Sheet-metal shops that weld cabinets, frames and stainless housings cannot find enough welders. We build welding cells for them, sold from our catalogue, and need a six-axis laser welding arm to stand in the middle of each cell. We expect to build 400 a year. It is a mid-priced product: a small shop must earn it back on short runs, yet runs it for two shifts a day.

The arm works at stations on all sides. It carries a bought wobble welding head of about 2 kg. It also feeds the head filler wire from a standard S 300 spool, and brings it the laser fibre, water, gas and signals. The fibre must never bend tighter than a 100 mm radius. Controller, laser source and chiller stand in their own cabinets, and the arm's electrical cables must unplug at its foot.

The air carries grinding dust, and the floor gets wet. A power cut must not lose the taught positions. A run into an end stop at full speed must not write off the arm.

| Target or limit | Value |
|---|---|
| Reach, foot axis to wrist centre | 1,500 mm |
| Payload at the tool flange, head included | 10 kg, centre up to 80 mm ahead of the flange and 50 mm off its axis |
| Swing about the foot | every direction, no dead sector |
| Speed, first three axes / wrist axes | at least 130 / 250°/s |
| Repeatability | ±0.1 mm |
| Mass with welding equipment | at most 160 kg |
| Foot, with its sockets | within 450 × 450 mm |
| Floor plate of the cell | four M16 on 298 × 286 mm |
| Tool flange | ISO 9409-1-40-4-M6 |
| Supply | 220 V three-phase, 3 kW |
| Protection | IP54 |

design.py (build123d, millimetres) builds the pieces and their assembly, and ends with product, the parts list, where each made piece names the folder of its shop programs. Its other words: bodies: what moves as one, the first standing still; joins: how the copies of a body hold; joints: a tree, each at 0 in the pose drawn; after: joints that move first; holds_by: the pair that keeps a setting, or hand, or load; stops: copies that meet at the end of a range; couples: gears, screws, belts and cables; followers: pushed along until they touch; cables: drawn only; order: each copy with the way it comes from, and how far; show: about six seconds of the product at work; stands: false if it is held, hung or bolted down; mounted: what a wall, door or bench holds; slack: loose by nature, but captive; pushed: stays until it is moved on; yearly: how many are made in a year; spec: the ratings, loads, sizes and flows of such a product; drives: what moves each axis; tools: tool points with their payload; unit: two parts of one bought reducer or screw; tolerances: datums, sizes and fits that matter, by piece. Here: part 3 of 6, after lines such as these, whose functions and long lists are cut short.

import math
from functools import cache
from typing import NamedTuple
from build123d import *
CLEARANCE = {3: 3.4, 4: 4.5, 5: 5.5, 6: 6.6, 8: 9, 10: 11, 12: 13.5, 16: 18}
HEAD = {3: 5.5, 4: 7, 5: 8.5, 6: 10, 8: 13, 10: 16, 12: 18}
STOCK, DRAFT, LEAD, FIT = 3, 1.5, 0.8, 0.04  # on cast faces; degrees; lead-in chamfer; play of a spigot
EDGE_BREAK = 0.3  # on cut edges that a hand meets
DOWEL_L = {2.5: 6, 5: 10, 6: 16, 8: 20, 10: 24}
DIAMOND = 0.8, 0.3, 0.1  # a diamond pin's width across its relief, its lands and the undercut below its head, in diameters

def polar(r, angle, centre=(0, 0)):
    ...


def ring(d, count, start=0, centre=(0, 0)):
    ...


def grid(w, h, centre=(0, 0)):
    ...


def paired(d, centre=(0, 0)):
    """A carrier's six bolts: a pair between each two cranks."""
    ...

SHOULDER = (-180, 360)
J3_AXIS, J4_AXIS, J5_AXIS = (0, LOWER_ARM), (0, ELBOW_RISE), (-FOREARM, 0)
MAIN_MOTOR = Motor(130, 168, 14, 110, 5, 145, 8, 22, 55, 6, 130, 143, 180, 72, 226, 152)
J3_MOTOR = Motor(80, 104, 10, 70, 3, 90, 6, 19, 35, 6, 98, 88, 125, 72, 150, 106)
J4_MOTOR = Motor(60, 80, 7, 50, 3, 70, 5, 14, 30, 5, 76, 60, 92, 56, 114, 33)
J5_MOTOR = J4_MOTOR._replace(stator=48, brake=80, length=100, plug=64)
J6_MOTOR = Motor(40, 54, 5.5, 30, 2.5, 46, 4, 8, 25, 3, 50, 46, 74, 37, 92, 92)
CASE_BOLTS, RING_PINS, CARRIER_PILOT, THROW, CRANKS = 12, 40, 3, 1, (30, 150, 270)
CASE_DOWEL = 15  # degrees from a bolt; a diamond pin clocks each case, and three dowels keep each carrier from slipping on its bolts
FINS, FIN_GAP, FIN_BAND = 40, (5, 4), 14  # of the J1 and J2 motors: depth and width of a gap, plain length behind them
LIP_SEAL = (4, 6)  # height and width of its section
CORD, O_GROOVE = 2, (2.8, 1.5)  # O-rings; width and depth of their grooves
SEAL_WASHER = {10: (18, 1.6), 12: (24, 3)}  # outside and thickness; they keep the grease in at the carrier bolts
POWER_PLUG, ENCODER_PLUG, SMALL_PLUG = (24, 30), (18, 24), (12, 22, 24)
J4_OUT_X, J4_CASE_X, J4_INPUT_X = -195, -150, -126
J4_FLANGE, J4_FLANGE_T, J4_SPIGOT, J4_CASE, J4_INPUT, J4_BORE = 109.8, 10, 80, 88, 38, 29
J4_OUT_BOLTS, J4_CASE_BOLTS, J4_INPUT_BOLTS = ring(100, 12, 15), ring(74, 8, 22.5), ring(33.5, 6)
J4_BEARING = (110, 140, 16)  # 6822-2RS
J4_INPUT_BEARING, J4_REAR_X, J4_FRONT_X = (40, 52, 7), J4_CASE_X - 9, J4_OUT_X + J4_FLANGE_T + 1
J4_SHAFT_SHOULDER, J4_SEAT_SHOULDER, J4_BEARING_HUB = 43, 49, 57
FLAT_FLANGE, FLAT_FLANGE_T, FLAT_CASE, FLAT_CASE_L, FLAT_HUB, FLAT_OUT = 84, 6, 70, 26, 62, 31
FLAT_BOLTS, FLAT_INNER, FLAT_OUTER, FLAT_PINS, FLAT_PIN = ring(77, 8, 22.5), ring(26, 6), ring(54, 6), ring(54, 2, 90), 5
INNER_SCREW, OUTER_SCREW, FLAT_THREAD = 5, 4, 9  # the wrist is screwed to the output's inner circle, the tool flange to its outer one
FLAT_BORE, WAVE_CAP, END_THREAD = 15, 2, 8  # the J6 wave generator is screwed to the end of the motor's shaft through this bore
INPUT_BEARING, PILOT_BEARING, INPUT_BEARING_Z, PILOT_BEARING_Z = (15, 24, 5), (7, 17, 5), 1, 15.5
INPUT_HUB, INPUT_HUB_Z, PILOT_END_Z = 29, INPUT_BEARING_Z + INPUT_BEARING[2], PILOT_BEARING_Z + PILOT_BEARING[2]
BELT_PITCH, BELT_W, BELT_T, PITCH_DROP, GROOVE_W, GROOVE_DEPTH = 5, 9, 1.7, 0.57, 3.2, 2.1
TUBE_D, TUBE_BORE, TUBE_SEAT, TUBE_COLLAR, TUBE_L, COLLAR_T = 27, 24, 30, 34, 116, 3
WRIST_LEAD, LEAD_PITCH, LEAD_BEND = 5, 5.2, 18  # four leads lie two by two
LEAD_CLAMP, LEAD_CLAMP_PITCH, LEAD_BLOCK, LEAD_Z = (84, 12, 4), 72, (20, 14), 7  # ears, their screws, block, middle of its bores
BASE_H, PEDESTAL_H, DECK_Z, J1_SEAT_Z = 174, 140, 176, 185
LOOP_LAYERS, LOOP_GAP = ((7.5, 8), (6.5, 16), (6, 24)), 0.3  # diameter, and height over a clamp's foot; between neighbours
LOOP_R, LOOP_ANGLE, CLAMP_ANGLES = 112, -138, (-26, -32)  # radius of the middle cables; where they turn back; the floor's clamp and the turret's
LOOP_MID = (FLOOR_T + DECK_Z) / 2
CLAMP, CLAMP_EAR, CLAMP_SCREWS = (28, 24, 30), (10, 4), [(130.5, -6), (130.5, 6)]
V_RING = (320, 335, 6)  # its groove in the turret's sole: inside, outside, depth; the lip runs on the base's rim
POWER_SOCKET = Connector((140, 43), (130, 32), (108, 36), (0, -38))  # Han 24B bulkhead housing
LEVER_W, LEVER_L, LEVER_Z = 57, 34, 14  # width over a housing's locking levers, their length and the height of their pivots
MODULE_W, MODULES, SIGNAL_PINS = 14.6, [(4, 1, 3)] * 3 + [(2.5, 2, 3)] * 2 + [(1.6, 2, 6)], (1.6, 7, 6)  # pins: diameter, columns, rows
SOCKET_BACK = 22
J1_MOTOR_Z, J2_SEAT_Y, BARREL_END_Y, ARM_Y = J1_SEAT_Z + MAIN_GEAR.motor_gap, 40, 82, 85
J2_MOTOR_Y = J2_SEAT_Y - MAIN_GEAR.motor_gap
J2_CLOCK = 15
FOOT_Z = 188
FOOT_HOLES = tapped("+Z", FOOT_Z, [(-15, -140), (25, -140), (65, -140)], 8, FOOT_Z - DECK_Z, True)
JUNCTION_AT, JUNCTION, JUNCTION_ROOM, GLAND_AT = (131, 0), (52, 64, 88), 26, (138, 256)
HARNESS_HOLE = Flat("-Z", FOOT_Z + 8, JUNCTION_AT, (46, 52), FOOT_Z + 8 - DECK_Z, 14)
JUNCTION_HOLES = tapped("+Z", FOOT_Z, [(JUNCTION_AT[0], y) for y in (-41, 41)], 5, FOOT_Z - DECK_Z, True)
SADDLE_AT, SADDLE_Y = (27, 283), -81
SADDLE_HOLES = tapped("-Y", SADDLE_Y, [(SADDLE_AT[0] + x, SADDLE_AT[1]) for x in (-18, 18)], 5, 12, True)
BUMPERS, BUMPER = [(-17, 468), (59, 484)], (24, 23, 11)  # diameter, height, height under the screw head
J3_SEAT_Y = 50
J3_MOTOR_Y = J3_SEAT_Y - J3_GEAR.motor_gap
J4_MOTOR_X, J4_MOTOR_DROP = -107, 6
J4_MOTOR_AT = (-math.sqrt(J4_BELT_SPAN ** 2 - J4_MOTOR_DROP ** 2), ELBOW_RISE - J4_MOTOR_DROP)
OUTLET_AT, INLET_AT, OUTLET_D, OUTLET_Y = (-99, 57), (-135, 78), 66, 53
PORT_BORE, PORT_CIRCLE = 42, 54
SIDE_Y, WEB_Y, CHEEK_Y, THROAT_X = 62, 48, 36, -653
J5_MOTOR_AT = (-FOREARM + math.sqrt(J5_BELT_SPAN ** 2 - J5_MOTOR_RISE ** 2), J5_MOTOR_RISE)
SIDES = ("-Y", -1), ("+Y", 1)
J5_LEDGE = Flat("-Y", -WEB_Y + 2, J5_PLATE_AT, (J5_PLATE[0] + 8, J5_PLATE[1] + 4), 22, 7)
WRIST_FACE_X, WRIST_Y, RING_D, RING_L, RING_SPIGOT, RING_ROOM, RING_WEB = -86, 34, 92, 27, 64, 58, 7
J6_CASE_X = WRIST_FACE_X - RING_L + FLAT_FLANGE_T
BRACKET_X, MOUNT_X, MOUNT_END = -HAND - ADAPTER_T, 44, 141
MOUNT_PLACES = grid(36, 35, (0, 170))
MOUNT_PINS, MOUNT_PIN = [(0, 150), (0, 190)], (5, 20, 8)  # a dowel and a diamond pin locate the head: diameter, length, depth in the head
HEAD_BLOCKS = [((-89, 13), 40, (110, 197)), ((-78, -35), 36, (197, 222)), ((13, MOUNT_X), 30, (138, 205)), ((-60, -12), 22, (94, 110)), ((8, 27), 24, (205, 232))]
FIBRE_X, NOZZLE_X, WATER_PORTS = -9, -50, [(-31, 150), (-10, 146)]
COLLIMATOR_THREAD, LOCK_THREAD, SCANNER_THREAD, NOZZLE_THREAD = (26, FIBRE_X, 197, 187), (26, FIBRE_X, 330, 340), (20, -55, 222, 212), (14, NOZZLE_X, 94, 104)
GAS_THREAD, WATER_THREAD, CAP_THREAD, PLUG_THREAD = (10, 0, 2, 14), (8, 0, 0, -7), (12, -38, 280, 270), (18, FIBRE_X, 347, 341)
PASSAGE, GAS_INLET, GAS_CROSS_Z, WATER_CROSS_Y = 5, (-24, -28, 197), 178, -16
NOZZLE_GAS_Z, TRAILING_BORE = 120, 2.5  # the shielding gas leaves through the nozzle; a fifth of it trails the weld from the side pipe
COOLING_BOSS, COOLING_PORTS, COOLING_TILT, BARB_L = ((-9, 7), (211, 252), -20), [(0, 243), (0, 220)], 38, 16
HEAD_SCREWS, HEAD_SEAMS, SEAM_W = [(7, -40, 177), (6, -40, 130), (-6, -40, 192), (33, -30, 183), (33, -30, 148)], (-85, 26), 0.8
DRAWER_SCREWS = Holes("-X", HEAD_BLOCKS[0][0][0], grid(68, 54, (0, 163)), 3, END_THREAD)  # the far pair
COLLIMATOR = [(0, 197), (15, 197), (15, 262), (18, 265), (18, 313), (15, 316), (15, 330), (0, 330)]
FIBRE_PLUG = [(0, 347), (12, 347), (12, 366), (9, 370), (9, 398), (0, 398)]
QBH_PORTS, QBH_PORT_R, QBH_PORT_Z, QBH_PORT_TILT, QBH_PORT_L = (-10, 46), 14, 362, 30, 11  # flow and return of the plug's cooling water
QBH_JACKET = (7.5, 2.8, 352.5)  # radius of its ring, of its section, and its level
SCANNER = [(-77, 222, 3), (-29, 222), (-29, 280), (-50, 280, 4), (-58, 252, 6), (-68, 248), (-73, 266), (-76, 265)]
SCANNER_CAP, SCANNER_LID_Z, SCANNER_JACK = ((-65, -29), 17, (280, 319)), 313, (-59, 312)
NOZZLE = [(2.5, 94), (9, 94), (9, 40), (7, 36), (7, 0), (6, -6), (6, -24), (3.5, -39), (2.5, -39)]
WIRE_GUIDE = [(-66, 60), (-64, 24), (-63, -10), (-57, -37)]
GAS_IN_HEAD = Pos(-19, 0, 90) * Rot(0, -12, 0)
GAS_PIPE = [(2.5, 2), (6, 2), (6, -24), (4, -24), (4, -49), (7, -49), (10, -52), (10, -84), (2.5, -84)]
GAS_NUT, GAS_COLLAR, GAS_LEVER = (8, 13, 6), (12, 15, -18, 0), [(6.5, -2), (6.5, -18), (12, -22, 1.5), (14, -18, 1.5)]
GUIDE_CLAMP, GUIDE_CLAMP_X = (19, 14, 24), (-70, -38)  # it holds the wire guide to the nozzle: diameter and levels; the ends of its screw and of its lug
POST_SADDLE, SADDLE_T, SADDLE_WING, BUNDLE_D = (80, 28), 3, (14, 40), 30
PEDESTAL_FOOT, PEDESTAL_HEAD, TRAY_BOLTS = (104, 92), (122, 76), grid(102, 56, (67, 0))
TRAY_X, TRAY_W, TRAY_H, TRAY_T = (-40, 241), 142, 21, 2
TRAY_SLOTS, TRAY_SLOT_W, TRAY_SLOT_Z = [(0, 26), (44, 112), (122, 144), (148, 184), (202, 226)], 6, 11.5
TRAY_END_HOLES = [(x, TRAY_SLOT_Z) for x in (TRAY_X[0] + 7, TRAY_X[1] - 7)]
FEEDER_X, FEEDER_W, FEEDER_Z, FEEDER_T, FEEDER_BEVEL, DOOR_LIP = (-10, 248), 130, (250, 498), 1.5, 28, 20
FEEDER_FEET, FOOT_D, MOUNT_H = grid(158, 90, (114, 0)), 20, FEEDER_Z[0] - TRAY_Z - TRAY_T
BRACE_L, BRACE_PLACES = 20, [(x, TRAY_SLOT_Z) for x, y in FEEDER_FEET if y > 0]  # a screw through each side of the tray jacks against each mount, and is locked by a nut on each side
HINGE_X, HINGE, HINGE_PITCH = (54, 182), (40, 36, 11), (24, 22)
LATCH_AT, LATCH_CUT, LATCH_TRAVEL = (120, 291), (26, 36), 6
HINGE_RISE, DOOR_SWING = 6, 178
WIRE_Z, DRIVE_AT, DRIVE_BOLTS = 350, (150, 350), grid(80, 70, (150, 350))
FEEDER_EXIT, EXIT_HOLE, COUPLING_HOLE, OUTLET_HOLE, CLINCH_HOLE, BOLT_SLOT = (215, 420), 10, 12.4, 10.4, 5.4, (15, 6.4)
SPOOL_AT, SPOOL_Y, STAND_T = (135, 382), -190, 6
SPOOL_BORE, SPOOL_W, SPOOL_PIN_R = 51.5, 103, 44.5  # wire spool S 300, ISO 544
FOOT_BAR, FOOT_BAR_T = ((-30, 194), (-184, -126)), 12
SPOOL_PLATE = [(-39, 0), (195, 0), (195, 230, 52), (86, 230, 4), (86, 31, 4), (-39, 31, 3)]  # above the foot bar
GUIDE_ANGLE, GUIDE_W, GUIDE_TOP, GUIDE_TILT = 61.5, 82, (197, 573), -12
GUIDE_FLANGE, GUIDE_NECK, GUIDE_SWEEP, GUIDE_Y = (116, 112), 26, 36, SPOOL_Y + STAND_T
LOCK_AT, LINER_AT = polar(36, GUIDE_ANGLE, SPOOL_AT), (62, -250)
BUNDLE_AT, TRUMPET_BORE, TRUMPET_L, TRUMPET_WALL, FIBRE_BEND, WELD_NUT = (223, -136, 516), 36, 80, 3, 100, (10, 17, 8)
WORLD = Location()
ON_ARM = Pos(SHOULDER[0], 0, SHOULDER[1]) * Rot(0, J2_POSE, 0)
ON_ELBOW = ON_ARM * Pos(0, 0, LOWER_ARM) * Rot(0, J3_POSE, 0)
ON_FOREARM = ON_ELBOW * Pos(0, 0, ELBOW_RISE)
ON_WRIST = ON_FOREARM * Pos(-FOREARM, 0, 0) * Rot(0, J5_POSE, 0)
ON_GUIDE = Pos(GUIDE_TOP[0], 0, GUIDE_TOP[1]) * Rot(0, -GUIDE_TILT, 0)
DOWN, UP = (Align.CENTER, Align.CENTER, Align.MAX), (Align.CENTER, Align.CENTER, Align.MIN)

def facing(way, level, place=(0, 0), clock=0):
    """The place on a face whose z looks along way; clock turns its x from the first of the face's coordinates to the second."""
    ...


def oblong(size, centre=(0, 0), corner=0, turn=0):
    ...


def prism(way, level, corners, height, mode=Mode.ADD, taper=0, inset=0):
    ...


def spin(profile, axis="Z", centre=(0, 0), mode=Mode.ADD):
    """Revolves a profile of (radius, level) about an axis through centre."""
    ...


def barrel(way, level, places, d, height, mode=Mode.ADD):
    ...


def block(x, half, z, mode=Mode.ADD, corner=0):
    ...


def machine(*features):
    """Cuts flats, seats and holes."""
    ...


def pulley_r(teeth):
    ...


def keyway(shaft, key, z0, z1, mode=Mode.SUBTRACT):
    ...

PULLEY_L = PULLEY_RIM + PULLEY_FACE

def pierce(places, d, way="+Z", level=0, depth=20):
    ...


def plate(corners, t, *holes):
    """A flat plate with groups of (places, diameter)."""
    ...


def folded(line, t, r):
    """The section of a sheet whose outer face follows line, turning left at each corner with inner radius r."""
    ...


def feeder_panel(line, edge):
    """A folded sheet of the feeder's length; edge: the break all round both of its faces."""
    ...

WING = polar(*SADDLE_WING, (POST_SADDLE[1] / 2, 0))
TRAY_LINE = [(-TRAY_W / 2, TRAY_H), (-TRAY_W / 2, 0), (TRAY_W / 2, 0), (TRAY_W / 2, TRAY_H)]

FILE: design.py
def make_tray():
    with BuildPart() as part:
        prism("+X", TRAY_X[0], folded(TRAY_LINE, TRAY_T, TRAY_T), TRAY_X[1] - TRAY_X[0])
        pierce(TRAY_BOLTS + FEEDER_FEET, CLEARANCE[6], depth=TRAY_T)
        pierce(BRACE_PLACES, CLEARANCE[6], "+Y", -TRAY_W / 2, TRAY_W)
        pierce(TRAY_END_HOLES, TRAY_SLOT_W, "+Y", -TRAY_W / 2, TRAY_W)
        for slot in TRAY_SLOTS:
            block(slot, TRAY_W, (TRAY_SLOT_Z - TRAY_SLOT_W / 2, TRAY_SLOT_Z + TRAY_SLOT_W / 2), Mode.SUBTRACT, TRAY_SLOT_W / 2)
    return part.part


FAR_Y = FEEDER_W / 2
CASE_EDGE_Y, HINGE_Y = FEEDER_T + 0.5 - FAR_Y, FEEDER_BEVEL + DOOR_LIP + 0.5 - FAR_Y
CASE_END = [(FAR_Y - FEEDER_T, FEEDER_Z[0] + FEEDER_T, FEEDER_T), (FAR_Y - FEEDER_T, FEEDER_Z[1] - FEEDER_T, FEEDER_T), (HINGE_Y + 0.5, FEEDER_Z[1] - FEEDER_T),
            (CASE_EDGE_Y + FEEDER_BEVEL, FEEDER_Z[1] - FEEDER_T - 1), (CASE_EDGE_Y, FEEDER_Z[1] - FEEDER_T - 1 - FEEDER_BEVEL), (CASE_EDGE_Y, FEEDER_Z[0] + FEEDER_T)]
DOOR_LINE = [(HINGE_Y - 0.5, FEEDER_Z[1]), (FEEDER_BEVEL - FAR_Y, FEEDER_Z[1]), (-FAR_Y, FEEDER_Z[1] - FEEDER_BEVEL), (-FAR_Y, FEEDER_Z[0])]
CASE_NUTS, DOOR_NUTS = ([(x + dx, HINGE_Y + side * HINGE_PITCH[1] / 2) for x in HINGE_X for dx in (-HINGE_PITCH[0] / 2, HINGE_PITCH[0] / 2)] for side in (1, -1))
BOLT_AT = (LATCH_AT[0], CASE_EDGE_Y + 6)


def make_feeder_case(edge=EDGE_BREAK):
    z0, z1 = FEEDER_Z
    with BuildPart() as part:
        add(feeder_panel([(CASE_EDGE_Y, z0), (FAR_Y, z0), (FAR_Y, z1), (HINGE_Y + 0.5, z1)], edge))
        pierce(FEEDER_FEET, CLEARANCE[6], level=z0)
        prism("+Z", z0, oblong(BOLT_SLOT, BOLT_AT, 1), FEEDER_T, Mode.SUBTRACT)
        pierce(CASE_NUTS, CLINCH_HOLE, "-Z", z1)
        pierce(DRIVE_BOLTS, CLEARANCE[5], "-Y", FAR_Y)
        pierce([FEEDER_EXIT], EXIT_HOLE, "-Y", FAR_Y)
    return part.part


def feeder_end(hole, edge):
    with BuildPart() as part:
        prism("+Z", 0, CASE_END, FEEDER_T)
        if edge:
            chamfer(part.faces().filter_by(Plane.XY).edges(), edge)
        pierce([(0, WIRE_Z)], hole)
    return part.part


def make_feeder_front(edge=EDGE_BREAK):
    return feeder_end(OUTLET_HOLE, edge)


def make_feeder_back(edge=EDGE_BREAK):
    return feeder_end(COUPLING_HOLE, edge)


def make_feeder_door(edge=EDGE_BREAK):
    with BuildPart() as part:
        add(feeder_panel(DOOR_LINE, edge))
        pierce(DOOR_NUTS, CLINCH_HOLE, "-Z", FEEDER_Z[1], FEEDER_T)
        prism("+Y", -FAR_Y, oblong(LATCH_CUT, LATCH_AT, 2), FEEDER_T, Mode.SUBTRACT)
    return part.part


FOOT_TOP, PLATE_BEND, GUIDE_BACK = FOOT_Z + FOOT_BAR_T, 2 * STAND_T, GUIDE_Y + STAND_T


def make_foot_bar():
    (x0, x1), (y0, y1) = FOOT_BAR
    return plate(oblong((x1 - x0, y1 - y0), ((x0 + x1) / 2, (y0 + y1) / 2), 6), FOOT_BAR_T, (FOOT_HOLES.places, CLEARANCE[8] + 1))


def make_spool_bracket():
    (x0, _), (x1, _) = SPOOL_PLATE[:2]
    with BuildPart() as part:
        prism("+X", x0, folded([(SPOOL_Y, FOOT_TOP + PLATE_BEND + 1), (SPOOL_Y, FOOT_TOP), (FOOT_BAR[1][1], FOOT_TOP)], STAND_T, STAND_T), x1 - x0)
        prism("+Y", SPOOL_Y, [(x, FOOT_TOP + max(z, PLATE_BEND), *r) for x, z, *r in SPOOL_PLATE], STAND_T)
        pierce(FOOT_HOLES.places, CLEARANCE[8], level=FOOT_TOP)
        pierce([SPOOL_AT], CLEARANCE[12], "+Y", SPOOL_Y)
        pierce([LOCK_AT], CLEARANCE[6], "+Y", SPOOL_Y)
    return part.part


def on_guide(place):
    point = (ON_GUIDE.inverse() * Pos(place[0], 0, place[1])).position
    return point.X, point.Z


GUIDE_END = polar(-GUIDE_W / 2, GUIDE_ANGLE - GUIDE_TILT, on_guide(SPOOL_AT))
GUIDE = [(0, -PLATE_BEND), (0, -GUIDE_NECK), *((*polar(side * GUIDE_W / 2, GUIDE_ANGLE - GUIDE_TILT + 90, GUIDE_END), 36) for side in (1, -1)),
         (GUIDE_W, -GUIDE_NECK), (GUIDE_W, -PLATE_BEND)]
GUIDE_SHELF = [(x, GUIDE_BACK - out, *r) for x, out, *r in ((0, PLATE_BEND), (GUIDE_W, PLATE_BEND), (GUIDE_W, GUIDE_NECK, 3), (GUIDE_FLANGE[0], GUIDE_NECK, 8),
                                                           (*GUIDE_FLANGE, 8), (GUIDE_SWEEP, GUIDE_FLANGE[1], 8), (0, GUIDE_NECK, 8))]


def make_guide_arm():
    with BuildPart() as part:
        prism("+X", 0, folded([(GUIDE_BACK, -PLATE_BEND - 1), (GUIDE_BACK, 0), (GUIDE_BACK - PLATE_BEND - 1, 0)], STAND_T, STAND_T), GUIDE_W)
        prism("+Y", GUIDE_Y, GUIDE, STAND_T)
        prism("-Z", 0, GUIDE_SHELF, STAND_T)
        pierce([on_guide(SPOOL_AT)], CLEARANCE[12], "+Y", GUIDE_Y)
        pierce([on_guide(LOCK_AT)], CLEARANCE[6], "+Y", GUIDE_Y)
        pierce([LINER_AT], COUPLING_HOLE, "-Z")
    return part.part


# ================================================================ Bought: motors, z along the shaft from the flange face
@cache
def turned(*profile):
    with BuildPart() as part:
        spin(list(profile))
    return part.part


def collar(d0, d1, z0, z1, mode=Mode.ADD):
    spin([(d0 / 2, z0), (d1 / 2, z0), (d1 / 2, z1), (d0 / 2, z1)], mode=mode)


def face_groove(ring_bore, z):
    collar(ring_bore + CORD - O_GROOVE[0], ring_bore + CORD + O_GROOVE[0], z - O_GROOVE[1], z, Mode.SUBTRACT)


def motor_frame(m, z0, z1):
    """A length of the motor's frame, with a channel at each corner for its screws."""
    side = 0.96 * m.square
    with BuildSketch(Plane.XY.offset(z0)) as frame:
        Rectangle(side, side)
        Circle(m.body / 2, mode=Mode.INTERSECT)
        with PolarLocations(m.circle / 2, 4, 45):
            Circle(HEAD[m.bolt] / 2 + 1, mode=Mode.SUBTRACT)
    extrude(frame.sketch, z1 - z0)


def finned_frame(m):
    collar(0, m.body, -m.stator, -m.flange)
    with BuildSketch(Plane.XY.offset(-m.flange)) as gaps:
        with PolarLocations(m.body / 2, FINS):
            Rectangle(2 * FIN_GAP[0], FIN_GAP[1])
    extrude(gaps.sketch, m.flange + FIN_BAND - m.stator, mode=Mode.SUBTRACT)


@cache
def make_stator(m):
    with BuildPart() as part:
        with BuildSketch():
            Rectangle(m.square, m.square)
            Circle(m.corner / 2, mode=Mode.INTERSECT)
        extrude(amount=-m.flange)
        pierce(ring(m.circle, 4, 45), CLEARANCE[m.bolt], "-Z")
        spin([(0, 0), ((m.spigot - FIT) / 2, 0), ((m.spigot - FIT) / 2, m.spigot_h - 0.5), (m.spigot / 2 - 0.5, m.spigot_h), (0, m.spigot_h)])
        if m is MAIN_MOTOR:
            finned_frame(m)
        else:
            motor_frame(m, -m.stator, -m.flange)
        collar(0, 0.5 * m.square + 1, m.flange - m.stator, -m.flange, Mode.SUBTRACT)
        collar(0, m.shaft + 0.1, -m.stator, m.spigot_h, Mode.SUBTRACT)
        if m.square != J4_MOTOR.square:
            face_groove(m.spigot + 2, 0)
    return part.part

@cache
def make_rotor(m):
    """Shaft with its key, magnet pack, brake disc and code disc."""
    with BuildPart() as part:
        spin([(0, -m.brake - 10), (m.shaft / 2 - FIT / 4, -m.brake - 10), (m.shaft / 2 - FIT / 4, m.shaft_l - 0.5), (m.shaft / 2 - 0.5, m.shaft_l), (0, m.shaft_l)])
        collar(0, 0.5 * m.square, m.flange - m.stator + 1, -m.flange - 1)
        collar(0, 0.6 * m.square, -m.stator - 8, -m.stator - 4)
        collar(0, 0.6 * m.cap, -m.brake - 10, -m.brake - 8)
        keyway(m.shaft, m.key, 0.35 * m.shaft_l, m.shaft_l - 2, Mode.ADD)
        if m is J6_MOTOR:
            pierce([(0, 0)], 3, "-Z", m.shaft_l, END_THREAD)
    return part.part


def tie_places(m):
    """The screws that show on a motor: on the brake's back, the encoder's foot, the frame and the encoder's cap."""
    if m is MAIN_MOTOR:
        return [*over(WORLD, "-Z", -m.brake, ring(106, 4, 30)), *over(WORLD, "-Z", -m.brake - 12, ring(80, 4, 50)),
                *(Rot(0, 0, 22.5 + 45 * k) * facing("+X", m.body / 2, (0, FIN_BAND / 2 - m.stator)) for k in range(8))]
    if m is J3_MOTOR:
        return over(WORLD, "-Z", -m.brake, ring(82, 4, 30))
    return over(WORLD, "-Y", -0.48 * m.square, [(x, 11 - m.length) for x in (-17, 17)]) if m is J4_MOTOR else []


@cache
def make_brake(m):
    with BuildPart() as part:
        if m is MAIN_MOTOR:
            spin([(0, -m.brake), (0.48 * m.square, -m.brake, 4), (0.48 * m.square, -m.stator), (0, -m.stator)])
        else:
            motor_frame(m, -m.brake, -m.stator)
        collar(0, 0.6 * m.square + 2, -m.stator - 8.3, -m.stator, Mode.SUBTRACT)
        collar(0, m.shaft + 2, -m.brake, -m.stator, Mode.SUBTRACT)
    return part.part


@cache
def make_encoder(m):
    with BuildPart() as part:
        spin([(0, -m.length), (m.cap / 2, -m.length, 3), (m.cap / 2, -m.brake), (0, -m.brake)])
        if m is MAIN_MOTOR:
            collar(0, m.cap + 16, -m.brake - 12, -m.brake)
        if m is J4_MOTOR:
            motor_frame(m, 3 - m.length, -m.brake)
        collar(0, m.cap - 8, 4 - m.length, -m.brake, Mode.SUBTRACT)
    return part.part


def make_round_plug(size):
    d, length = size
    return turned((0, 0), (d / 2, 0), (d / 2, 3), (d / 2 - 2, 3), (d / 2 - 2, 10), (d / 2, 10), (d / 2, length - 5), (d / 2 - 3, length), (0, length))


def make_flat_plug(size=SMALL_PLUG):
    with BuildPart() as part:
        prism("+Z", 0, oblong(size[1:], corner=3), size[0])
        chamfer(part.edges().group_by(Axis.Z)[-1], 1.5)
    return part.part


def plug_place(m, r=None, back=None):
    return facing("+X", r or 0.48 * m.square, (0, -(back or m.plug)))


# ================================================================ Bought: reducers, z toward the output
def layers(g):
    """Levels of the rear bearing, the two discs, the front bearing and the output flange; bearing width, disc thickness."""
    wide, thick, rear = g.back / 2, round(0.52 * g.back), 2 - g.back
    return rear, rear + wide + 1, rear + wide + thick + 2, rear + wide + 2 * thick + 3, rear + 2 * wide + 2 * thick + 4, wide, thick


def crank_places(g):
    return [polar(g.crank_r, a) for a in CRANKS]


@cache
def make_gear_case(g):
    _, first, _, front, _, _, _ = layers(g)
    r, bore = (g.pilot - FIT) / 2, g.carrier / 2 + 0.2
    with BuildPart() as part:
        spin([(bore, -g.back), (r - 1, -g.back), (r, 1 - g.back), (r, 0), (g.flange / 2, 0), (g.flange / 2, g.flange_t), (r, g.flange_t), (r, g.front), (bore, g.front)])
        collar(g.pilot - 2 * O_GROOVE[1], g.pilot, -8 - O_GROOVE[0] / 2, O_GROOVE[0] / 2 - 8, Mode.SUBTRACT)
        collar(0, g.carrier + 2 * LIP_SEAL[0], g.front - LIP_SEAL[1] - 1, g.front - 1, Mode.SUBTRACT)
        barrel("+Z", first, ring(2 * bore, RING_PINS), 5, front - first - 1)
        pierce(ring(g.circle, CASE_BOLTS), CLEARANCE[g.bolt], depth=g.flange_t)
        pierce([polar(g.circle / 2, CASE_DOWEL)], g.bolt, depth=DOWEL_L[g.bolt] / 2)
    return part.part


@cache
def make_carrier(g):
    rear, first, _, front, flange, wide, _ = layers(g)
    r = (g.carrier - FIT) / 2
    with BuildPart() as part:
        collar(0, g.carrier - 18, rear, rear + wide)
        barrel("+Z", rear + wide, ring(0.62 * g.carrier, 3, 90), 0.17 * g.carrier, front - rear - wide)
        spin([(0, front), (g.carrier / 2 - 9, front), (g.carrier / 2 - 9, flange), (r, flange), (r, g.out - 0.5), (r - 0.5, g.out), (0, g.out)])
        collar(0, g.socket + 3, rear, front + 1, Mode.SUBTRACT)
        collar(0, g.pinion + 3, rear, g.out, Mode.SUBTRACT)
        pierce(crank_places(g), 0.35 * g.crank_r + 0.1, level=rear, depth=g.out - rear)
        pierce(crank_places(g), 2 * g.crank_r - g.pinion + 2, "-Z", g.out, 13)
        pierce(paired(g.out_circle), g.out_bolt, "-Z", g.out, g.out - flange - 1)
        pierce(ring(g.dowel_circle, 3, 90), g.dowel, "-Z", g.out, DOWEL_L[g.dowel] / 2)
        face_groove(g.carrier - 8, g.out)
    return part.part


def make_lip_seal(g):
    (high, wide), r, z = LIP_SEAL, g.carrier / 2, g.front - 1
    return turned((r + high, z), (r + 0.8, z), (r, z - 0.7 * wide), (r + 1, z - wide), (r + 1.8, z - 1.2), (r + high - 1, z - 1.2), (r + high - 1, z - wide), (r + high, z - wide))


def make_main_bearing(g):
    inner, outer, wide = g.carrier / 2 - 8.95, g.carrier / 2 + 0.2, layers(g)[5]
    return turned((inner, 0), (outer, 0), (outer, wide), (inner, wide))


@cache
def make_disc(g):  # drawn at one place of its orbit
    lobes, r = RING_PINS - 1, g.carrier / 2 - 2.5 - THROW
    with BuildPart() as part:
        with BuildSketch():
            with BuildLine():
                for k in range(lobes):
                    ThreePointArc(*(polar(r - 2 * THROW * (j != 1), (k + j / 2) * 360 / lobes) for j in range(3)))
            make_face()
        extrude(amount=layers(g)[6])
        pierce([(0, 0)], g.socket + 4)
        pierce(crank_places(g), 0.35 * g.crank_r + 2 * THROW + 0.1)
        pierce(ring(0.62 * g.carrier, 3, 90), 0.17 * g.carrier + 3 * THROW)
    return part.part


@cache
def make_crank(g):  # with its planet gear at pitch diameter
    rear, first, second, _, _, _, thick = layers(g)
    with BuildPart() as part:
        collar(0, 0.35 * g.crank_r, rear, g.out - 3)
        for level, side in ((first, 1), (second, -1)):
            barrel("+Z", level, [(side * THROW, 0)], 0.35 * g.crank_r + 2 * THROW, thick)
        collar(0, 2 * g.crank_r - g.pinion - 0.4, g.out - 12, g.out - 3)
    return part.part


def set_screw_z(g):
    return 15 - g.motor_gap


@cache
def make_input_gear(g):  # pinion at pitch diameter
    m = g.motor
    start, end = m.spigot_h + 2 - g.motor_gap, m.shaft_l - g.motor_gap
    with BuildPart() as part:
        spin([(m.shaft / 2 + 0.5, start), (g.socket / 2, start), (g.socket / 2, end + 5), (g.pinion / 2 - 1.5, end + 9), (g.pinion / 2 - 1.5, g.out - 14),
              (g.pinion / 2, g.out - 13), (g.pinion / 2, g.out - 2), (0, g.out - 2), (0, end), (m.shaft / 2, end), (m.shaft / 2, start + 0.5)])
        keyway(m.shaft, m.key, start, end)
        pierce([(0, set_screw_z(g))], 5, "+Y")
    return part.part


def make_j4_case():
    """Circular spline with the crossed roller bearing."""
    r, bore, front = (J4_CASE - FIT) / 2, J4_SEAT_SHOULDER / 2, J4_OUT_X + J4_FLANGE_T + 0.5
    return drilled(turned((bore, J4_CASE_X), (r - 0.5, J4_CASE_X), (r, J4_CASE_X - 0.5), (r, front), (32.05, front), (32.05, J4_CASE_X - 13), (bore, J4_CASE_X - 13)),
                   (J4_CASE_BOLTS, 5, "-Z", J4_CASE_X, 12), ([(0, 0)], J4_INPUT_BEARING[1], "-Z", J4_REAR_X + J4_INPUT_BEARING[2]))


def drilled(solid, *groups):
    """A bought part with groups of (places, diameter, way, level, depth)."""
    with BuildPart() as part:
        add(solid)
        for group in groups:
            pierce(*group)
    return part.part


def make_j4_output():
    """Output flange and flexspline cup."""
    back, spigot = J4_OUT_X + J4_FLANGE_T, (J4_SPIGOT - FIT) / 2
    seat, end = J4_INPUT_BEARING[1] / 2, J4_FRONT_X + J4_INPUT_BEARING[2]
    hub = [(J4_BEARING_HUB / 2, back), (J4_BEARING_HUB / 2, end), (seat, end), (seat, J4_FRONT_X), (J4_SEAT_SHOULDER / 2, J4_FRONT_X), (J4_SEAT_SHOULDER / 2, back)]
    return drilled(turned((TUBE_SEAT / 2, J4_OUT_X - 3), (spigot, J4_OUT_X - 3), (spigot, J4_OUT_X), (J4_FLANGE / 2, J4_OUT_X), (J4_FLANGE / 2, back), (32, back),
                          (32, J4_CASE_X - 14), (30.5, J4_CASE_X - 14), (30.5, back), *hub, (TUBE_SEAT / 2, back)), (J4_OUT_BOLTS, CLEARANCE[4], "+Z", J4_OUT_X, J4_FLANGE_T))


def make_j4_ring(outer):  # the row of balls is drawn as a ridge on the inner ring
    bore, outside, wide = J4_BEARING
    pitch, ball = (bore + outside) / 4, 4
    with BuildPart() as part:
        if outer:
            collar(2 * pitch + 0.2, outside, 0, wide)
        else:
            collar(bore, 2 * pitch, 0, wide)
        with Locations((0, 0, wide / 2)):
            Torus(pitch, ball + 0.02 * outer, mode=Mode.SUBTRACT if outer else Mode.ADD)
    return part.part


def make_j4_wave():
    """Wave generator on its hollow input shaft."""
    r = J4_INPUT / 2 - FIT / 4
    journal, _, wide = J4_INPUT_BEARING
    with BuildPart() as part:
        spin([(J4_BORE / 2, J4_CASE_X - 26), (30.2, J4_CASE_X - 26), (30.2, J4_CASE_X - 14), (r, J4_CASE_X - 14), (r, J4_INPUT_X), (J4_BORE / 2, J4_INPUT_X)])
        collar(J4_BORE, journal - FIT / 2, J4_FRONT_X, J4_REAR_X + wide)
        collar(J4_BORE, J4_SHAFT_SHOULDER, J4_FRONT_X + wide, J4_REAR_X)
        pierce(J4_INPUT_BOLTS, 3, "-Z", J4_INPUT_X, END_THREAD)
    return part.part


def make_flat_case():
    r, bore = (FLAT_CASE - FIT) / 2, FLAT_HUB / 2 + 0.05
    seams = [point for z in (12, 19) for point in ((r, z - 0.6), (r - 0.6, z), (r, z + 0.6))]
    with BuildPart() as part:
        spin([(10, 0), ((FLAT_FLANGE - FIT) / 2, 0), ((FLAT_FLANGE - FIT) / 2, FLAT_FLANGE_T), (r, FLAT_FLANGE_T), *seams, (r, FLAT_CASE_L - 0.5), (r - 0.5, FLAT_CASE_L),
              (bore, FLAT_CASE_L), (bore, 15), (26, 15), (26, 3), (INPUT_HUB / 2, 3), (INPUT_HUB / 2, INPUT_HUB_Z), (10, INPUT_HUB_Z)])
        collar(0, INPUT_BEARING[1], INPUT_BEARING_Z, INPUT_HUB_Z, Mode.SUBTRACT)
        pierce(FLAT_BOLTS, CLEARANCE[3], depth=FLAT_FLANGE_T)
        # Sunk plugs of the output bearing
        with Locations(*(Rot(0, 0, angle) * facing("+X", r, (0, 15.5)) for angle in range(15, 360, 45))):
            Cylinder(2, 1, align=DOWN, mode=Mode.SUBTRACT)
    return part.part


def make_flat_output():
    r, z = (FLAT_HUB - FIT) / 2, PILOT_BEARING_Z
    return drilled(turned((FLAT_BORE / 2, z), (24.5, z), (24.5, 4), (25.7, 4), (25.7, z), (r, z), (r, FLAT_OUT - 0.5), (r - 0.5, FLAT_OUT), (FLAT_BORE / 2, FLAT_OUT)),
                   (FLAT_INNER, INNER_SCREW, "-Z", FLAT_OUT, FLAT_THREAD), (FLAT_OUTER, OUTER_SCREW, "-Z", FLAT_OUT, FLAT_THREAD),
                   (FLAT_PINS, FLAT_PIN, "-Z", FLAT_OUT, DOWEL_L[FLAT_PIN] / 2), ([(0, 0)], PILOT_BEARING[1], "+Z", z, PILOT_BEARING[2]))


J6_SHAFT_END = J6_MOTOR.shaft_l - RING_WEB


def make_flat_wave(shaft):
    """Wave generator with a keyed input shaft, or with a keyed bore that bottoms on the motor's."""
    hub, recess, web = 9.95, INPUT_HUB / 2 + 1, INPUT_HUB_Z + 0.5
    with BuildPart() as part:
        spin([(0, web), (recess, web), (recess, 4.5), (24.2, 4.5), (24.2, 12), (hub, 12), (hub, 15), (0, 15)])
        if shaft:
            # A journal and a shoulder for each bearing
            collar(0, INPUT_BEARING[0] - FIT / 2, 0, INPUT_HUB_Z)
            collar(0, INPUT_BEARING[0] + 2, INPUT_HUB_Z, web)
            collar(0, PILOT_BEARING[0] + 2, web, PILOT_BEARING_Z)
            collar(0, PILOT_BEARING[0] - FIT / 2, PILOT_BEARING_Z, PILOT_END_Z)
            collar(0, J5_MOTOR.shaft - FIT / 2, -PULLEY_L - 2, 0)
            keyway(J5_MOTOR.shaft, J5_MOTOR.key, -PULLEY_L - 1, -3, Mode.ADD)
        else:
            collar(0, 2 * hub, 0, web)
            collar(0, FLAT_BORE - 1, 0, J6_SHAFT_END + WAVE_CAP)
            collar(0, J6_MOTOR.shaft, 0, J6_SHAFT_END, Mode.SUBTRACT)
            keyway(J6_MOTOR.shaft, J6_MOTOR.key, 0, J6_SHAFT_END - 1)
            pierce([(0, 0)], CLEARANCE[3], level=J6_SHAFT_END)
    return part.part


def make_belt(span, first, second):  # drawn without its teeth
    with BuildPart() as part:
        for grow, mode in ((BELT_T, Mode.ADD), (0, Mode.SUBTRACT)):
            a, b = pulley_r(first) + grow, pulley_r(second) + grow
            lean = math.degrees(math.acos((a - b) / span))
            with BuildSketch():
                with BuildLine():
                    ThreePointArc(polar(a, lean), (-a, 0), polar(a, -lean))
                    Line(polar(a, -lean), polar(b, -lean, (span, 0)))
                    ThreePointArc(polar(b, -lean, (span, 0)), (span + b, 0), polar(b, lean, (span, 0)))
                    Line(polar(b, lean, (span, 0)), polar(a, lean))
                make_face()
            extrude(amount=BELT_W, mode=mode)
    return part.part


# ================================================================ Bought: standard parts and fittings
@cache
def make_screw(m, length, kind="cap"):
    """ISO 4762, ISO 7380 ("button"), ISO 4026 ("set") or DIN 906 ("plug")."""
    kind = kind.replace("plug", "set")
    r, h = {"cap": (HEAD[m] / 2, m), "button": (0.95 * m, 0.55 * m), "set": (0, 0)}[kind]
    head = {"cap": [(r, 0), (r, 0.9 * h), (r - 0.1 * h, h)], "button": [(r, 0), (r, 0.15 * h), (0.9 * r, 0.4 * h), (0.45 * r, h)], "set": []}[kind]
    with BuildPart() as part:
        spin([(0, -length), (0.39 * m, -length), (m / 2, 0.12 * m - length), (m / 2, 0), *head, (0, h)])
        with BuildSketch(Plane.XY.offset(h)):
            RegularPolygon({"cap": 0.39, "button": 0.3, "set": 0.25}[kind] * m, 6, major_radius=False)
        extrude(amount=-0.45 * m, mode=Mode.SUBTRACT)
    return part.part


@cache
def make_nut(m, across, h):
    with BuildPart() as part:
        with BuildSketch():
            RegularPolygon(across / 2, 6, major_radius=False)
            Circle(m / 2, mode=Mode.SUBTRACT)
        extrude(amount=h)
    return part.part


def make_ring(d0, d1, h):
    return turned((d0 / 2, 0), (d1 / 2, 0), (d1 / 2, h), (d0 / 2, h))


@cache
def make_o_ring(bore):
    with BuildPart() as part:
        Torus((bore + CORD) / 2, CORD / 2)
    return part.part


def make_grommet(t, hole, bores):
    """bores: the diameter and the place of each cable."""
    r = hole / 2
    return drilled(turned((0, -3), (r + 2, -3, 1), (r + 2, 0), (r, 0), (r, t), (r + 2, t), (r + 2, t + 3, 1), (0, t + 3)), *(([(x, 0)], d, "+Z", -3) for d, x in bores))


def make_v_ring():
    """As it is stretched into its groove, from a bore of 292."""
    r, top, lip = V_RING[0] / 2, DECK_Z + V_RING[2], BASE_H - 0.8
    return turned((r, top), (r + 6.5, top), (r + 6.5, top - 3.5), (r + 1.6, top - 4.5), (r + 6.6, lip + 0.8), (r + 6, lip), (r, top - 5.5))


def make_eye_bolt():
    with BuildPart() as part:
        spin([(0, -20.5), (6, -20.5), (6, 0), (15, 0), (15, 3), (8, 9), (0, 9)])
        with Locations(facing("-Y", 0, (0, 23))):
            Torus(16.5, 5)
    return part.part


def make_bumper():
    d, h, seat = BUMPER
    return turned((6.2, 0), (d / 2, 0), (d / 2, h, 2), (9.2, h), (9.2, seat), (6.2, seat))


def make_socket(socket):
    """A bulkhead housing with its frame of modules, or with one insert, and its two locking levers swung open."""
    columns = [(MODULE_W * (k - 2.5), *module) for k, module in enumerate(MODULES)] if socket is POWER_SOCKET else [(0, *SIGNAL_PINS)]
    with BuildPart() as part:
        prism("+Z", 0, oblong(socket.flange, corner=4), 4)
        prism("+Z", 4, oblong((socket.pitch[0] - 10, socket.flange[1]), corner=4), 25)
        prism("+Z", 16, oblong(socket.cut, corner=3), 13, Mode.SUBTRACT)
        for x, d, across, rows in columns:
            barrel("+Z", 16, [(x + 6 * (i - (across - 1) / 2), 30 / rows * (j - (rows - 1) / 2)) for i in range(across) for j in range(rows)], d, 9)
        prism("-Z", 0, oblong(socket.cut, corner=3), SOCKET_BACK, inset=0.5)
        pierce(grid(*socket.pitch), CLEARANCE[4])
        for end in (-1, 1):
            grip = end * (socket.flange[0] / 2 + 6)
            pivot = grip - end * LEVER_L
            barrel("+Y", -LEVER_W / 2 + 1, [(grip, LEVER_Z)], 8, LEVER_W - 2)
            for way, side in SIDES:
                barrel(way, side * socket.flange[1] / 2, [(pivot, LEVER_Z)], 7, (LEVER_W - socket.flange[1]) / 2)
                prism(way, side * (LEVER_W / 2 - 4), oblong((LEVER_L + 12, 12), ((grip + pivot) / 2, LEVER_Z), 5), 3.5)
    return part.part


def make_junction():
    """Its collar lines the hole in the deck."""
    neck, drop = oblong(HARNESS_HOLE.size, corner=HARNESS_HOLE.corner), FOOT_Z - DECK_Z
    with BuildPart() as part:
        prism("+Z", 0, oblong((JUNCTION[0], 100), corner=5), 4)
        prism("+Z", 4, oblong(JUNCTION[:2], corner=6), JUNCTION[2] - 4)
        chamfer(part.edges().group_by(Axis.Z)[-1], 3)
        prism("-Z", 0, neck, drop, inset=0.2)
        prism("+Z", -drop, neck, drop + JUNCTION_ROOM, Mode.SUBTRACT, inset=1.7)
        fillet(part.faces().sort_by(Axis.Z)[0].inner_wires()[0].edges(), 1.2)
        for way, side in SIDES:
            barrel(way, side * JUNCTION[1] / 2, [(GLAND_AT[0] - JUNCTION_AT[0], GLAND_AT[1] - FOOT_Z)], 32, 2)
        pierce([(0, y) for _, y in JUNCTION_HOLES.places], CLEARANCE[5])
    return part.part


def make_outlet():
    return drilled(turned((0, -24), (16, -24), (16, 0), (OUTLET_D / 2, 0), (OUTLET_D / 2, 4, 1), (21, 4), (21, 42, 14), (3.5, 42), (3.5, 44, 1), (0, 44)), (ring(PORT_CIRCLE, 4), CLEARANCE[4]))


def make_harness_clamp():
    """About the J1 axis."""
    with BuildPart() as part:
        prism("+Z", 0, oblong(CLAMP[:2], (LOOP_R, 0), 2), CLAMP[2])
        prism("+Z", 0, oblong((CLAMP[0] + CLAMP_EAR[0], CLAMP[1]), (LOOP_R + CLAMP_EAR[0] / 2, 0), 4), CLAMP_EAR[1])
        for d, height in LOOP_LAYERS:
            pierce([(LOOP_R + k * (d + LOOP_GAP), height) for k in (-1, 0, 1)], d, "+Y", -CLAMP[1] / 2, CLAMP[1])
        pierce(CLAMP_SCREWS, CLEARANCE[5])
    return part.part


def make_lead_clamp():
    with BuildPart() as part:
        prism("+Z", 0, oblong(LEAD_CLAMP[:2], corner=4), LEAD_CLAMP[2])
        prism("+Z", 0, oblong((LEAD_BLOCK[0], LEAD_CLAMP[1])), LEAD_BLOCK[1])
        pierce(grid(LEAD_PITCH, LEAD_PITCH, (0, LEAD_Z)), WRIST_LEAD, "+Y", -LEAD_CLAMP[1] / 2)
        pierce(ring(LEAD_CLAMP_PITCH, 2), CLEARANCE[4])
    return part.part


def on_loop(angle, z, climb, r):
    """A place on a cable of the J1 loop: x outward, -y along it, z toward the inner layer."""
    return Rot(0, 0, angle) * Pos(r, 0, z) * Rot(-climb, 0, 0)


def on_bend(climb, bend, r):
    ahead, up = polar(bend, climb - 90)
    return on_loop(LOOP_ANGLE - math.degrees(ahead / r), LOOP_MID + up, climb, r)


PIVOT_Y = GUIDE_BACK + WELD_NUT[2] - BUNDLE_AT[1]


def make_guide_pivot():
    """A stud with a collar, and a headed pin for the trumpet."""
    m, across, h = WELD_NUT
    with BuildPart() as part:
        add(make_nut(m, across, 3))
        spin([(0, 1 - h), (m / 2, 1 - h), (m / 2, 9), (7, 9), (7, 12), (0, 12)])
    return part.part


def make_trumpet():
    """Split lengthwise, so that it closes round the bundle and its pivot."""
    half, waist = TRUMPET_L / 2, TRUMPET_BORE / 2
    mouth = waist + FIBRE_BEND - math.sqrt(FIBRE_BEND ** 2 - half ** 2)
    with BuildPart() as part:
        barrel("+Y", PIVOT_Y + 3.2, [(0, 0)], 24, 16)
        for wall, mode in ((TRUMPET_WALL, Mode.ADD), (0, Mode.SUBTRACT)):
            with BuildSketch(Plane.XZ):
                with BuildLine():
                    ThreePointArc((mouth + wall, -half), (waist + wall, 0), (mouth + wall, half))
                    Polyline((mouth + wall, half), (0, half), (0, -half), (mouth + wall, -half))
                make_face()
            revolve(axis=Axis.Z, mode=mode)
        spin([(r, PIVOT_Y + y) for r, y in ((0, 0), (5.1, 0), (5.1, 8.9), (7.1, 8.9), (7.1, 12.2), (0, 12.2))], "Y", mode=Mode.SUBTRACT)
    return part.part


def make_liner_coupling():
    """With its insulating flange and ribbed sleeve."""
    ribs = [point for z in range(34, 62, 7) for point in ((15, z), (14, z + 1), (15, z + 2))]
    return turned((2, -14), (6, -14), (6, 0), (38, 0), (38, 7, 2), (14, 7), (14, 15, 1), (8, 15), (8, 26), (15, 28), *ribs, (15, 66), (8, 70), (2, 70))


def make_grease_elbow():
    with BuildPart() as part:
        spin([(2, -7), (4, -7), (4, 0), (6, 0), (6, 17, 2), (0, 17), (0, 13), (2, 13)])
        barrel("-Y", -3, [(0, 11)], 10, 11)
        pierce([(0, 11)], 3.6, "-Y")
    return part.part


def make_grease_nipple():
    return turned((1.5, -16), (5.5, -16), (5.5, 0), (4, 0), (4, 10), (2.5, 11), (2.5, 13), (3.25, 14.5), (2.2, 17), (1.5, 17))


def make_seal_washer(m):
    return make_ring(m + 0.1, *SEAL_WASHER[m])


def make_wing_nut():
    with BuildPart() as part:
        Cone(6, 4.8, 7.8, align=UP)
        prism("+Y", -1.2, [(-4.5, 2.8), (4.5, 2.8), (15, 13.8), (10.2, 15.6), (3.5, 7), (-3.5, 7), (-10.2, 15.6), (-15, 13.8)], 2.4)
        pierce([(0, 0)], 6)
    return part.part


def make_dowel(d, length):
    return turned((0, 0), (0.4 * d, 0), (d / 2, 0.1 * d), (d / 2, length - 0.1 * d), (0.4 * d, length), (0, length))


def make_diamond_pin(d, length, free, press=0):
    """A dowel that is relieved along x from z = 0 to free, so that it bears only along y. press: its shank's interference."""
    across, land, undercut = DIAMOND[0] * d / 2, DIAMOND[1] * d / 2, DIAMOND[2] * d
    crest = math.sqrt(d ** 2 / 4 - land ** 2)
    with BuildPart() as part:
        add(make_dowel(d + press, length))
        collar(d, 2 * d, 0, free, Mode.SUBTRACT)
        collar(d - 3 * undercut, 2 * d, free - undercut, free, Mode.SUBTRACT)
        for side in (-1, 1):
            prism("+Z", 0, [(side * x, y) for x, y in ((land, -crest), (d, -crest), (d, crest), (land, crest), (across, 0))], free, Mode.SUBTRACT)
    return part.part


def make_tie_bar():
    with BuildPart() as part:
        prism("+Z", 0, oblong((50, 13), corner=5), 4)
        prism("+Z", 4, oblong((22, 9), corner=2), 5)
        pierce([(x - SADDLE_AT[0], 0) for x, _ in SADDLE_HOLES.places], CLEARANCE[5])
    return part.part


def make_hinge_leaf(side):
    """side 1: the leaf on the case, with two knuckles and the pin; side -1: the leaf on the door, with the middle knuckle."""
    length, wide, high = HINGE
    r = high - HINGE_RISE
    knuckles = [(-length / 2, length / 4), (length / 4, length / 4)] if side > 0 else [(0.2 - length / 4, length / 2 - 0.4)]
    with BuildPart() as part:
        prism("+Z", 0, oblong((length, wide / 2 - r - 0.4), (0, side * (wide / 4 + r / 2 + 0.2)), 1), 4)
        for x, run in knuckles:
            barrel("+X", x, [(0, HINGE_RISE)], 2 * r, run)
            prism("+X", x, oblong((r + 1, 4), (side * (r / 2 + 1.5), 2)), run)
        barrel("+X", -length / 2, [(0, HINGE_RISE)], 4 if side > 0 else 4.1, length, Mode.ADD if side > 0 else Mode.SUBTRACT)
        pierce([place for place in grid(*HINGE_PITCH) if place[1] * side > 0], CLEARANCE[4])
    return part.part


SLIDER, SLIDER_Z, BOLT, BOLT_Z = (20, 22), (-10.6, -1), (12, 5), -FAR_Y - BOLT_AT[1]


def make_latch():
    """The housing of a flush slide latch."""
    with BuildPart() as part:
        prism("+Z", 0, oblong((LATCH_CUT[0] + 7, LATCH_CUT[1] + 7), corner=3), 2)
        prism("-Z", 0, oblong(LATCH_CUT, corner=2), 12)
        prism("-Z", -FEEDER_T, oblong((LATCH_CUT[0] + 1.2, 12)), 3)
        prism("-Z", 2, oblong((14, 22), corner=2), 4, Mode.SUBTRACT)
        prism("+Z", SLIDER_Z[0] - 0.1, oblong((SLIDER[0] + 0.2, SLIDER[1] + LATCH_TRAVEL)), SLIDER_Z[1] - SLIDER_Z[0] + 0.2, Mode.SUBTRACT)
        prism("-Y", 0, oblong((BOLT[0] + 0.2, BOLT[1] + 0.2), (0, BOLT_Z)), LATCH_CUT[1] / 2, Mode.SUBTRACT)
    return part.part


def make_latch_bolt():
    """The latch's slider; its bolt goes down through the floor of the case."""
    with BuildPart() as part:
        prism("+Z", SLIDER_Z[0], oblong(SLIDER, (0, -LATCH_TRAVEL / 2)), SLIDER_Z[1] - SLIDER_Z[0])
        prism("-Z", SLIDER_Z[1], oblong((13, 14), (0, -LATCH_TRAVEL / 2), 2), 7, Mode.SUBTRACT)
        prism("-Y", -SLIDER[1] / 2, oblong(BOLT, (0, BOLT_Z)), LATCH_AT[1] - FEEDER_Z[0] + 3 - SLIDER[1] / 2)
    return part.part


def make_wire_drive():
    """Plate, gear motor and four rolls; z = 0 on the wall of the case."""
    with BuildPart() as part:
        prism("+Z", 0, oblong((100, 90), corner=6), 50)
        prism("+Z", 50, oblong((130, 84), corner=6), 8)
        barrel("+Z", 58, grid(48, 31), 30, 14)
        for x in (-55, 55):
            prism("+Z", 58, oblong((20, 16), (x, 0)), 14)
        barrel("-X", -50, [(-12, 27)], 48, 90)
        pierce([(x - DRIVE_AT[0], z - DRIVE_AT[1]) for x, z in DRIVE_BOLTS], 5, depth=12)
    return part.part


HUB_BACK, HUB_FLANGE, SPINDLE_D = 8, 13, 20
HUB_NUT = HUB_FLANGE + SPOOL_W + 1


def make_spool_spindle():
    """The screw at its end presses the hub against the brake disc at its foot."""
    r, end = SPINDLE_D / 2, HUB_NUT + 15
    return turned((0, 30), (6, 30), (6, 0), (28, 0), (28, HUB_BACK), (r, HUB_BACK), (r, end), (13, end), (13, end + 2), (6, end + 2), (6, end + 4), (0, end + 4))


def make_spool_hub():
    """The turning sleeve with flange, drive pin and star nut."""
    r = (SPOOL_BORE - 1) / 2
    with BuildPart() as part:
        spin([(0, HUB_BACK), (52, HUB_BACK), (52, HUB_FLANGE, 2), (r, HUB_FLANGE), (r, HUB_NUT), (0, HUB_NUT)])
        barrel("+Z", HUB_FLANGE, [polar(SPOOL_PIN_R, 43)], 9, 14)
        with BuildSketch(Plane.XY.offset(HUB_NUT)):
            Circle(40)
            with PolarLocations(54, 6):
                Circle(20, mode=Mode.SUBTRACT)
        extrude(amount=14)
        spin([(d / 2, HUB_NUT + z, *c) for d, z, *c in ((0, 14), (44, 14), (42, 20, 2), (30, 20), (28, 15), (0, 15))])
        collar(0, SPINDLE_D + 0.2, 0, HUB_NUT + 20, Mode.SUBTRACT)
    return part.part


def stub(thread, mode=Mode.ADD, frame=WORLD):
    d, x, *ends = thread
    with Locations(frame * Pos(x, 0, min(ends))):
        Cylinder(d / 2, max(ends) - min(ends), align=UP, mode=mode)


WATER_IN_HEAD = [facing("-Y", -HEAD_BLOCKS[0][1], port, clock) for port, clock in zip(WATER_PORTS, (0, -12))]
COOLING_IN_HEAD = [facing("-Y", COOLING_BOSS[2], port, COOLING_TILT) for port in COOLING_PORTS]
INLET_IN_HEAD = Pos(*GAS_INLET)
QBH_IN_HEAD = [Pos(FIBRE_X, 0, QBH_PORT_Z) * Rot(0, 0, angle) * Pos(QBH_PORT_R, 0, 0) * Rot(0, QBH_PORT_TILT, 0) for angle in QBH_PORTS]


def passage(*points):
    """Drillings that cross at each inner point."""
    for k, (a, b) in enumerate(zip(points, points[1:])):
        run = Vector(b) - Vector(a)
        with Locations(Plane(Vector(a) + run / 2, z_dir=run)):
            Cylinder(PASSAGE / 2 + 0.1 * (k % 2), run.length + PASSAGE + 1, mode=Mode.SUBTRACT)

def make_head_body():
    with BuildPart() as part:
        for x, half, z in HEAD_BLOCKS:
            block(x, half, z, corner=2)
        pierce(MOUNT_PLACES, 6, "-X", MOUNT_X, 13)
        pierce(MOUNT_PINS, MOUNT_PIN[0], "-X", MOUNT_X, MOUNT_PIN[2])
        for x, y, z in HEAD_SCREWS:
            pierce([(x, z)], 3, "+Y", y, END_THREAD)
        # Seams of the window drawer's plate and of the mounting plate
        for (_, half, z), x in zip(HEAD_BLOCKS[::2], HEAD_SEAMS):
            section = oblong((2 * half, z[1] - z[0]), (0, sum(z) / 2))
            prism("+X", x, section, SEAM_W, Mode.SUBTRACT)
            prism("+X", x, section, SEAM_W, inset=SEAM_W)
        machine(DRAWER_SCREWS)
        for thread in (COLLIMATOR_THREAD, SCANNER_THREAD, NOZZLE_THREAD):
            stub(thread, Mode.SUBTRACT)
        stub(GAS_THREAD, Mode.SUBTRACT, GAS_IN_HEAD)
        for port in WATER_IN_HEAD:
            stub(WATER_THREAD, Mode.SUBTRACT, port)
        gas_turn = (GAS_IN_HEAD * Pos(0, 0, 90)).position
        passage(GAS_INLET, (*GAS_INLET[:2], GAS_CROSS_Z), (gas_turn.X, 0, GAS_CROSS_Z), GAS_IN_HEAD.position)
        branch = gas_turn + (GAS_IN_HEAD.position - gas_turn) * (gas_turn.Z - NOZZLE_GAS_Z) / (gas_turn.Z - GAS_IN_HEAD.position.Z)
        passage((NOZZLE_X, 0, NOZZLE_THREAD[3]), (NOZZLE_X, 0, NOZZLE_GAS_Z), branch + Vector(-2, 0, 0))
        (x0, z0), (x1, z1) = WATER_PORTS
        passage((x0, -HEAD_BLOCKS[0][1], z0), (x0, WATER_CROSS_Y, z0), (x1, WATER_CROSS_Y, z1), (x1, -HEAD_BLOCKS[0][1], z1))
    return part.part


def make_water_fitting():
    """An elbow with a union nut for the hose."""
    with BuildPart() as part:
        spin([(0, 0), (5, 0), (5, 3), (6.5, 3), (6.5, 17, 3), (0, 17)])
        spin([(0, 0), (4, 0), (4, 8), (5.2, 8), (5.2, BARB_L, 1), (0, BARB_L)], "Y", (0, 10))
        stub(WATER_THREAD)
        passage((0, 0, WATER_THREAD[3]), (0, 0, 10), (0, BARB_L, 10))
    return part.part


def make_straight_fitting():
    return turned((2.5, 0), (5.5, 0), (5.5, 5), (4, 5), (4, 8), (5, 8), (5, BARB_L, 1), (2.5, BARB_L))


def make_collimator():
    (x0, x1), (z0, z1), y = COOLING_BOSS
    with BuildPart() as part:
        add(make_module(COLLIMATOR, FIBRE_X, [COLLIMATOR_THREAD, LOCK_THREAD]))
        prism("+Y", y, oblong((x1 - x0, z1 - z0), ((x0 + x1) / 2, (z0 + z1) / 2), 2), -y)
        for port in COOLING_IN_HEAD:
            stub(WATER_THREAD, Mode.SUBTRACT, port)
        passage(*((x, level, z) for (x, z), levels in zip(COOLING_PORTS, ((y, y + 11), (y + 11, y))) for level in levels))
    return part.part


def make_fibre_plug():
    with BuildPart() as part:
        add(make_module(FIBRE_PLUG, FIBRE_X, [PLUG_THREAD]))
        with Locations(*QBH_IN_HEAD):
            Cylinder(4.5, QBH_PORT_L, align=DOWN)
            add(make_straight_fitting())
            Cylinder(PASSAGE / 2, QBH_PORT_L + 1, align=DOWN, mode=Mode.SUBTRACT)
        with Locations((FIBRE_X, 0, QBH_JACKET[2])):
            Torus(*QBH_JACKET[:2], mode=Mode.SUBTRACT)
    return part.part


def make_module(profile, x, male=(), female=()):
    """A round module of the head."""
    with BuildPart() as part:
        spin(profile, centre=(x, 0))
        for thread in male:
            stub(thread)
        for thread in female:
            stub(thread, Mode.SUBTRACT)
    return part.part


def make_gas_pipe():
    """With the collar and the lever that it is screwed in by."""
    with BuildPart() as part:
        add(make_module(GAS_PIPE, 0, [GAS_THREAD]))
        pierce([(0, 0)], TRAILING_BORE)
        collar(*GAS_COLLAR)
        prism("+Y", -2, GAS_LEVER, 4)
    return part.part


def make_scanner():
    with BuildPart() as part:
        prism("+Y", -24, SCANNER, 48)
        stub(SCANNER_THREAD)
        stub(CAP_THREAD, Mode.SUBTRACT)
    return part.part


def make_scanner_cap():
    """With the seam of its lid, and a service socket."""
    x, half, _ = SCANNER_CAP
    section = oblong((x[1] - x[0], 2 * half), (sum(x) / 2, 0))
    with BuildPart() as part:
        block(*SCANNER_CAP, corner=3)
        prism("+Z", SCANNER_LID_Z, section, SEAM_W, Mode.SUBTRACT)
        prism("+Z", SCANNER_LID_Z, section, SEAM_W, inset=SEAM_W)
        barrel("-Y", SEAM_W - half, [SCANNER_JACK], 9, 4)
        pierce([SCANNER_JACK], 6, "-Y", -half - 1)
        stub(CAP_THREAD)
    return part.part


def make_nozzle():
    """Nozzle tube with the filler wire's guide clamped beside it."""
    (size, z0, z1), (screw, lug) = GUIDE_CLAMP, GUIDE_CLAMP_X
    with BuildPart() as part:
        spin(NOZZLE, centre=(NOZZLE_X, 0))
        for (a, b), d in zip(zip(WIRE_GUIDE, WIRE_GUIDE[1:]), (11, 6, 9)):
            start, end = Vector(a[0], 0, a[1]), Vector(b[0], 0, b[1])
            with Locations(Plane(start + (start - end).normalized(), z_dir=end - start)):
                Cylinder(d / 2, (end - start).length + 1, align=UP)
        block((WIRE_GUIDE[1][0], NOZZLE_X - 4), 4, (26, 38))
        barrel("+Z", z0, [(NOZZLE_X, 0)], size, z1 - z0)
        block((screw + 3, lug), 5, (z0, z1), corner=1.5)
        barrel("+X", screw, [(0, (z0 + z1) / 2)], 7, 3)
        stub(NOZZLE_THREAD)
        pierce([(NOZZLE_X, 0)], PASSAGE, "-Z", NOZZLE_THREAD[3])
    return part.part


def make_tie():
    """A cable tie round the saddle and the bundle."""
    top = SADDLE_T + BUNDLE_D + 0.5
    corners = [(-POST_SADDLE[1] / 2, 0, 2 * SADDLE_T), (POST_SADDLE[1] / 2, 0, 2 * SADDLE_T), (WING[0] + 0.6, WING[1] + 0.5, 1), (11, top, 14), (-11, top, 14), (-WING[0] - 0.6, WING[1] + 0.5, 1)]
    with BuildPart() as part:
        prism("+X", -2.4, corners, 4.8, inset=-1.2)
        prism("+X", -2.4, corners, 4.8, Mode.SUBTRACT)
    return part.part


# ================================================================ Where the drives and fittings stand
MAIN_MOTORS = [facing("-Z", J1_MOTOR_Z, clock=-90), facing("+Y", J2_MOTOR_Y, SHOULDER, J2_CLOCK)]
MAIN_CASES = [facing("-Z", J1_SEAT_Z), facing("+Y", J2_SEAT_Y, SHOULDER)]
MAIN_CARRIERS = [facing("-Z", J1_SEAT_Z, clock=180), ON_ARM * facing("+Y", J2_SEAT_Y, clock=180)]
AT_J3_MOTOR = ON_ELBOW * facing("+Y", J3_MOTOR_Y, clock=-90)
AT_J3_CASE, AT_J3_CARRIER = ON_ELBOW * facing("+Y", J3_SEAT_Y, clock=15), ON_ARM * facing("+Y", J3_SEAT_Y, J3_AXIS, 180)
AT_J4, AT_J4_MOTOR = ON_FOREARM * facing("+X", 0), ON_ELBOW * facing("+X", J4_MOTOR_X, J4_MOTOR_AT, -90)
AT_J5, AT_J5_MOTOR = ON_FOREARM * facing("+Y", -SIDE_Y, J5_AXIS), ON_FOREARM * facing("-Y", J5_LEDGE.level, J5_MOTOR_AT)
AT_J5_OUTPUT = ON_WRIST * facing("+Y", -SIDE_Y)
AT_RING, AT_J6 = ON_WRIST * facing("-X", WRIST_FACE_X), ON_WRIST * facing("-X", J6_CASE_X, clock=180)
AT_J6_MOTOR = AT_J6 * Pos(0, 0, -RING_WEB)
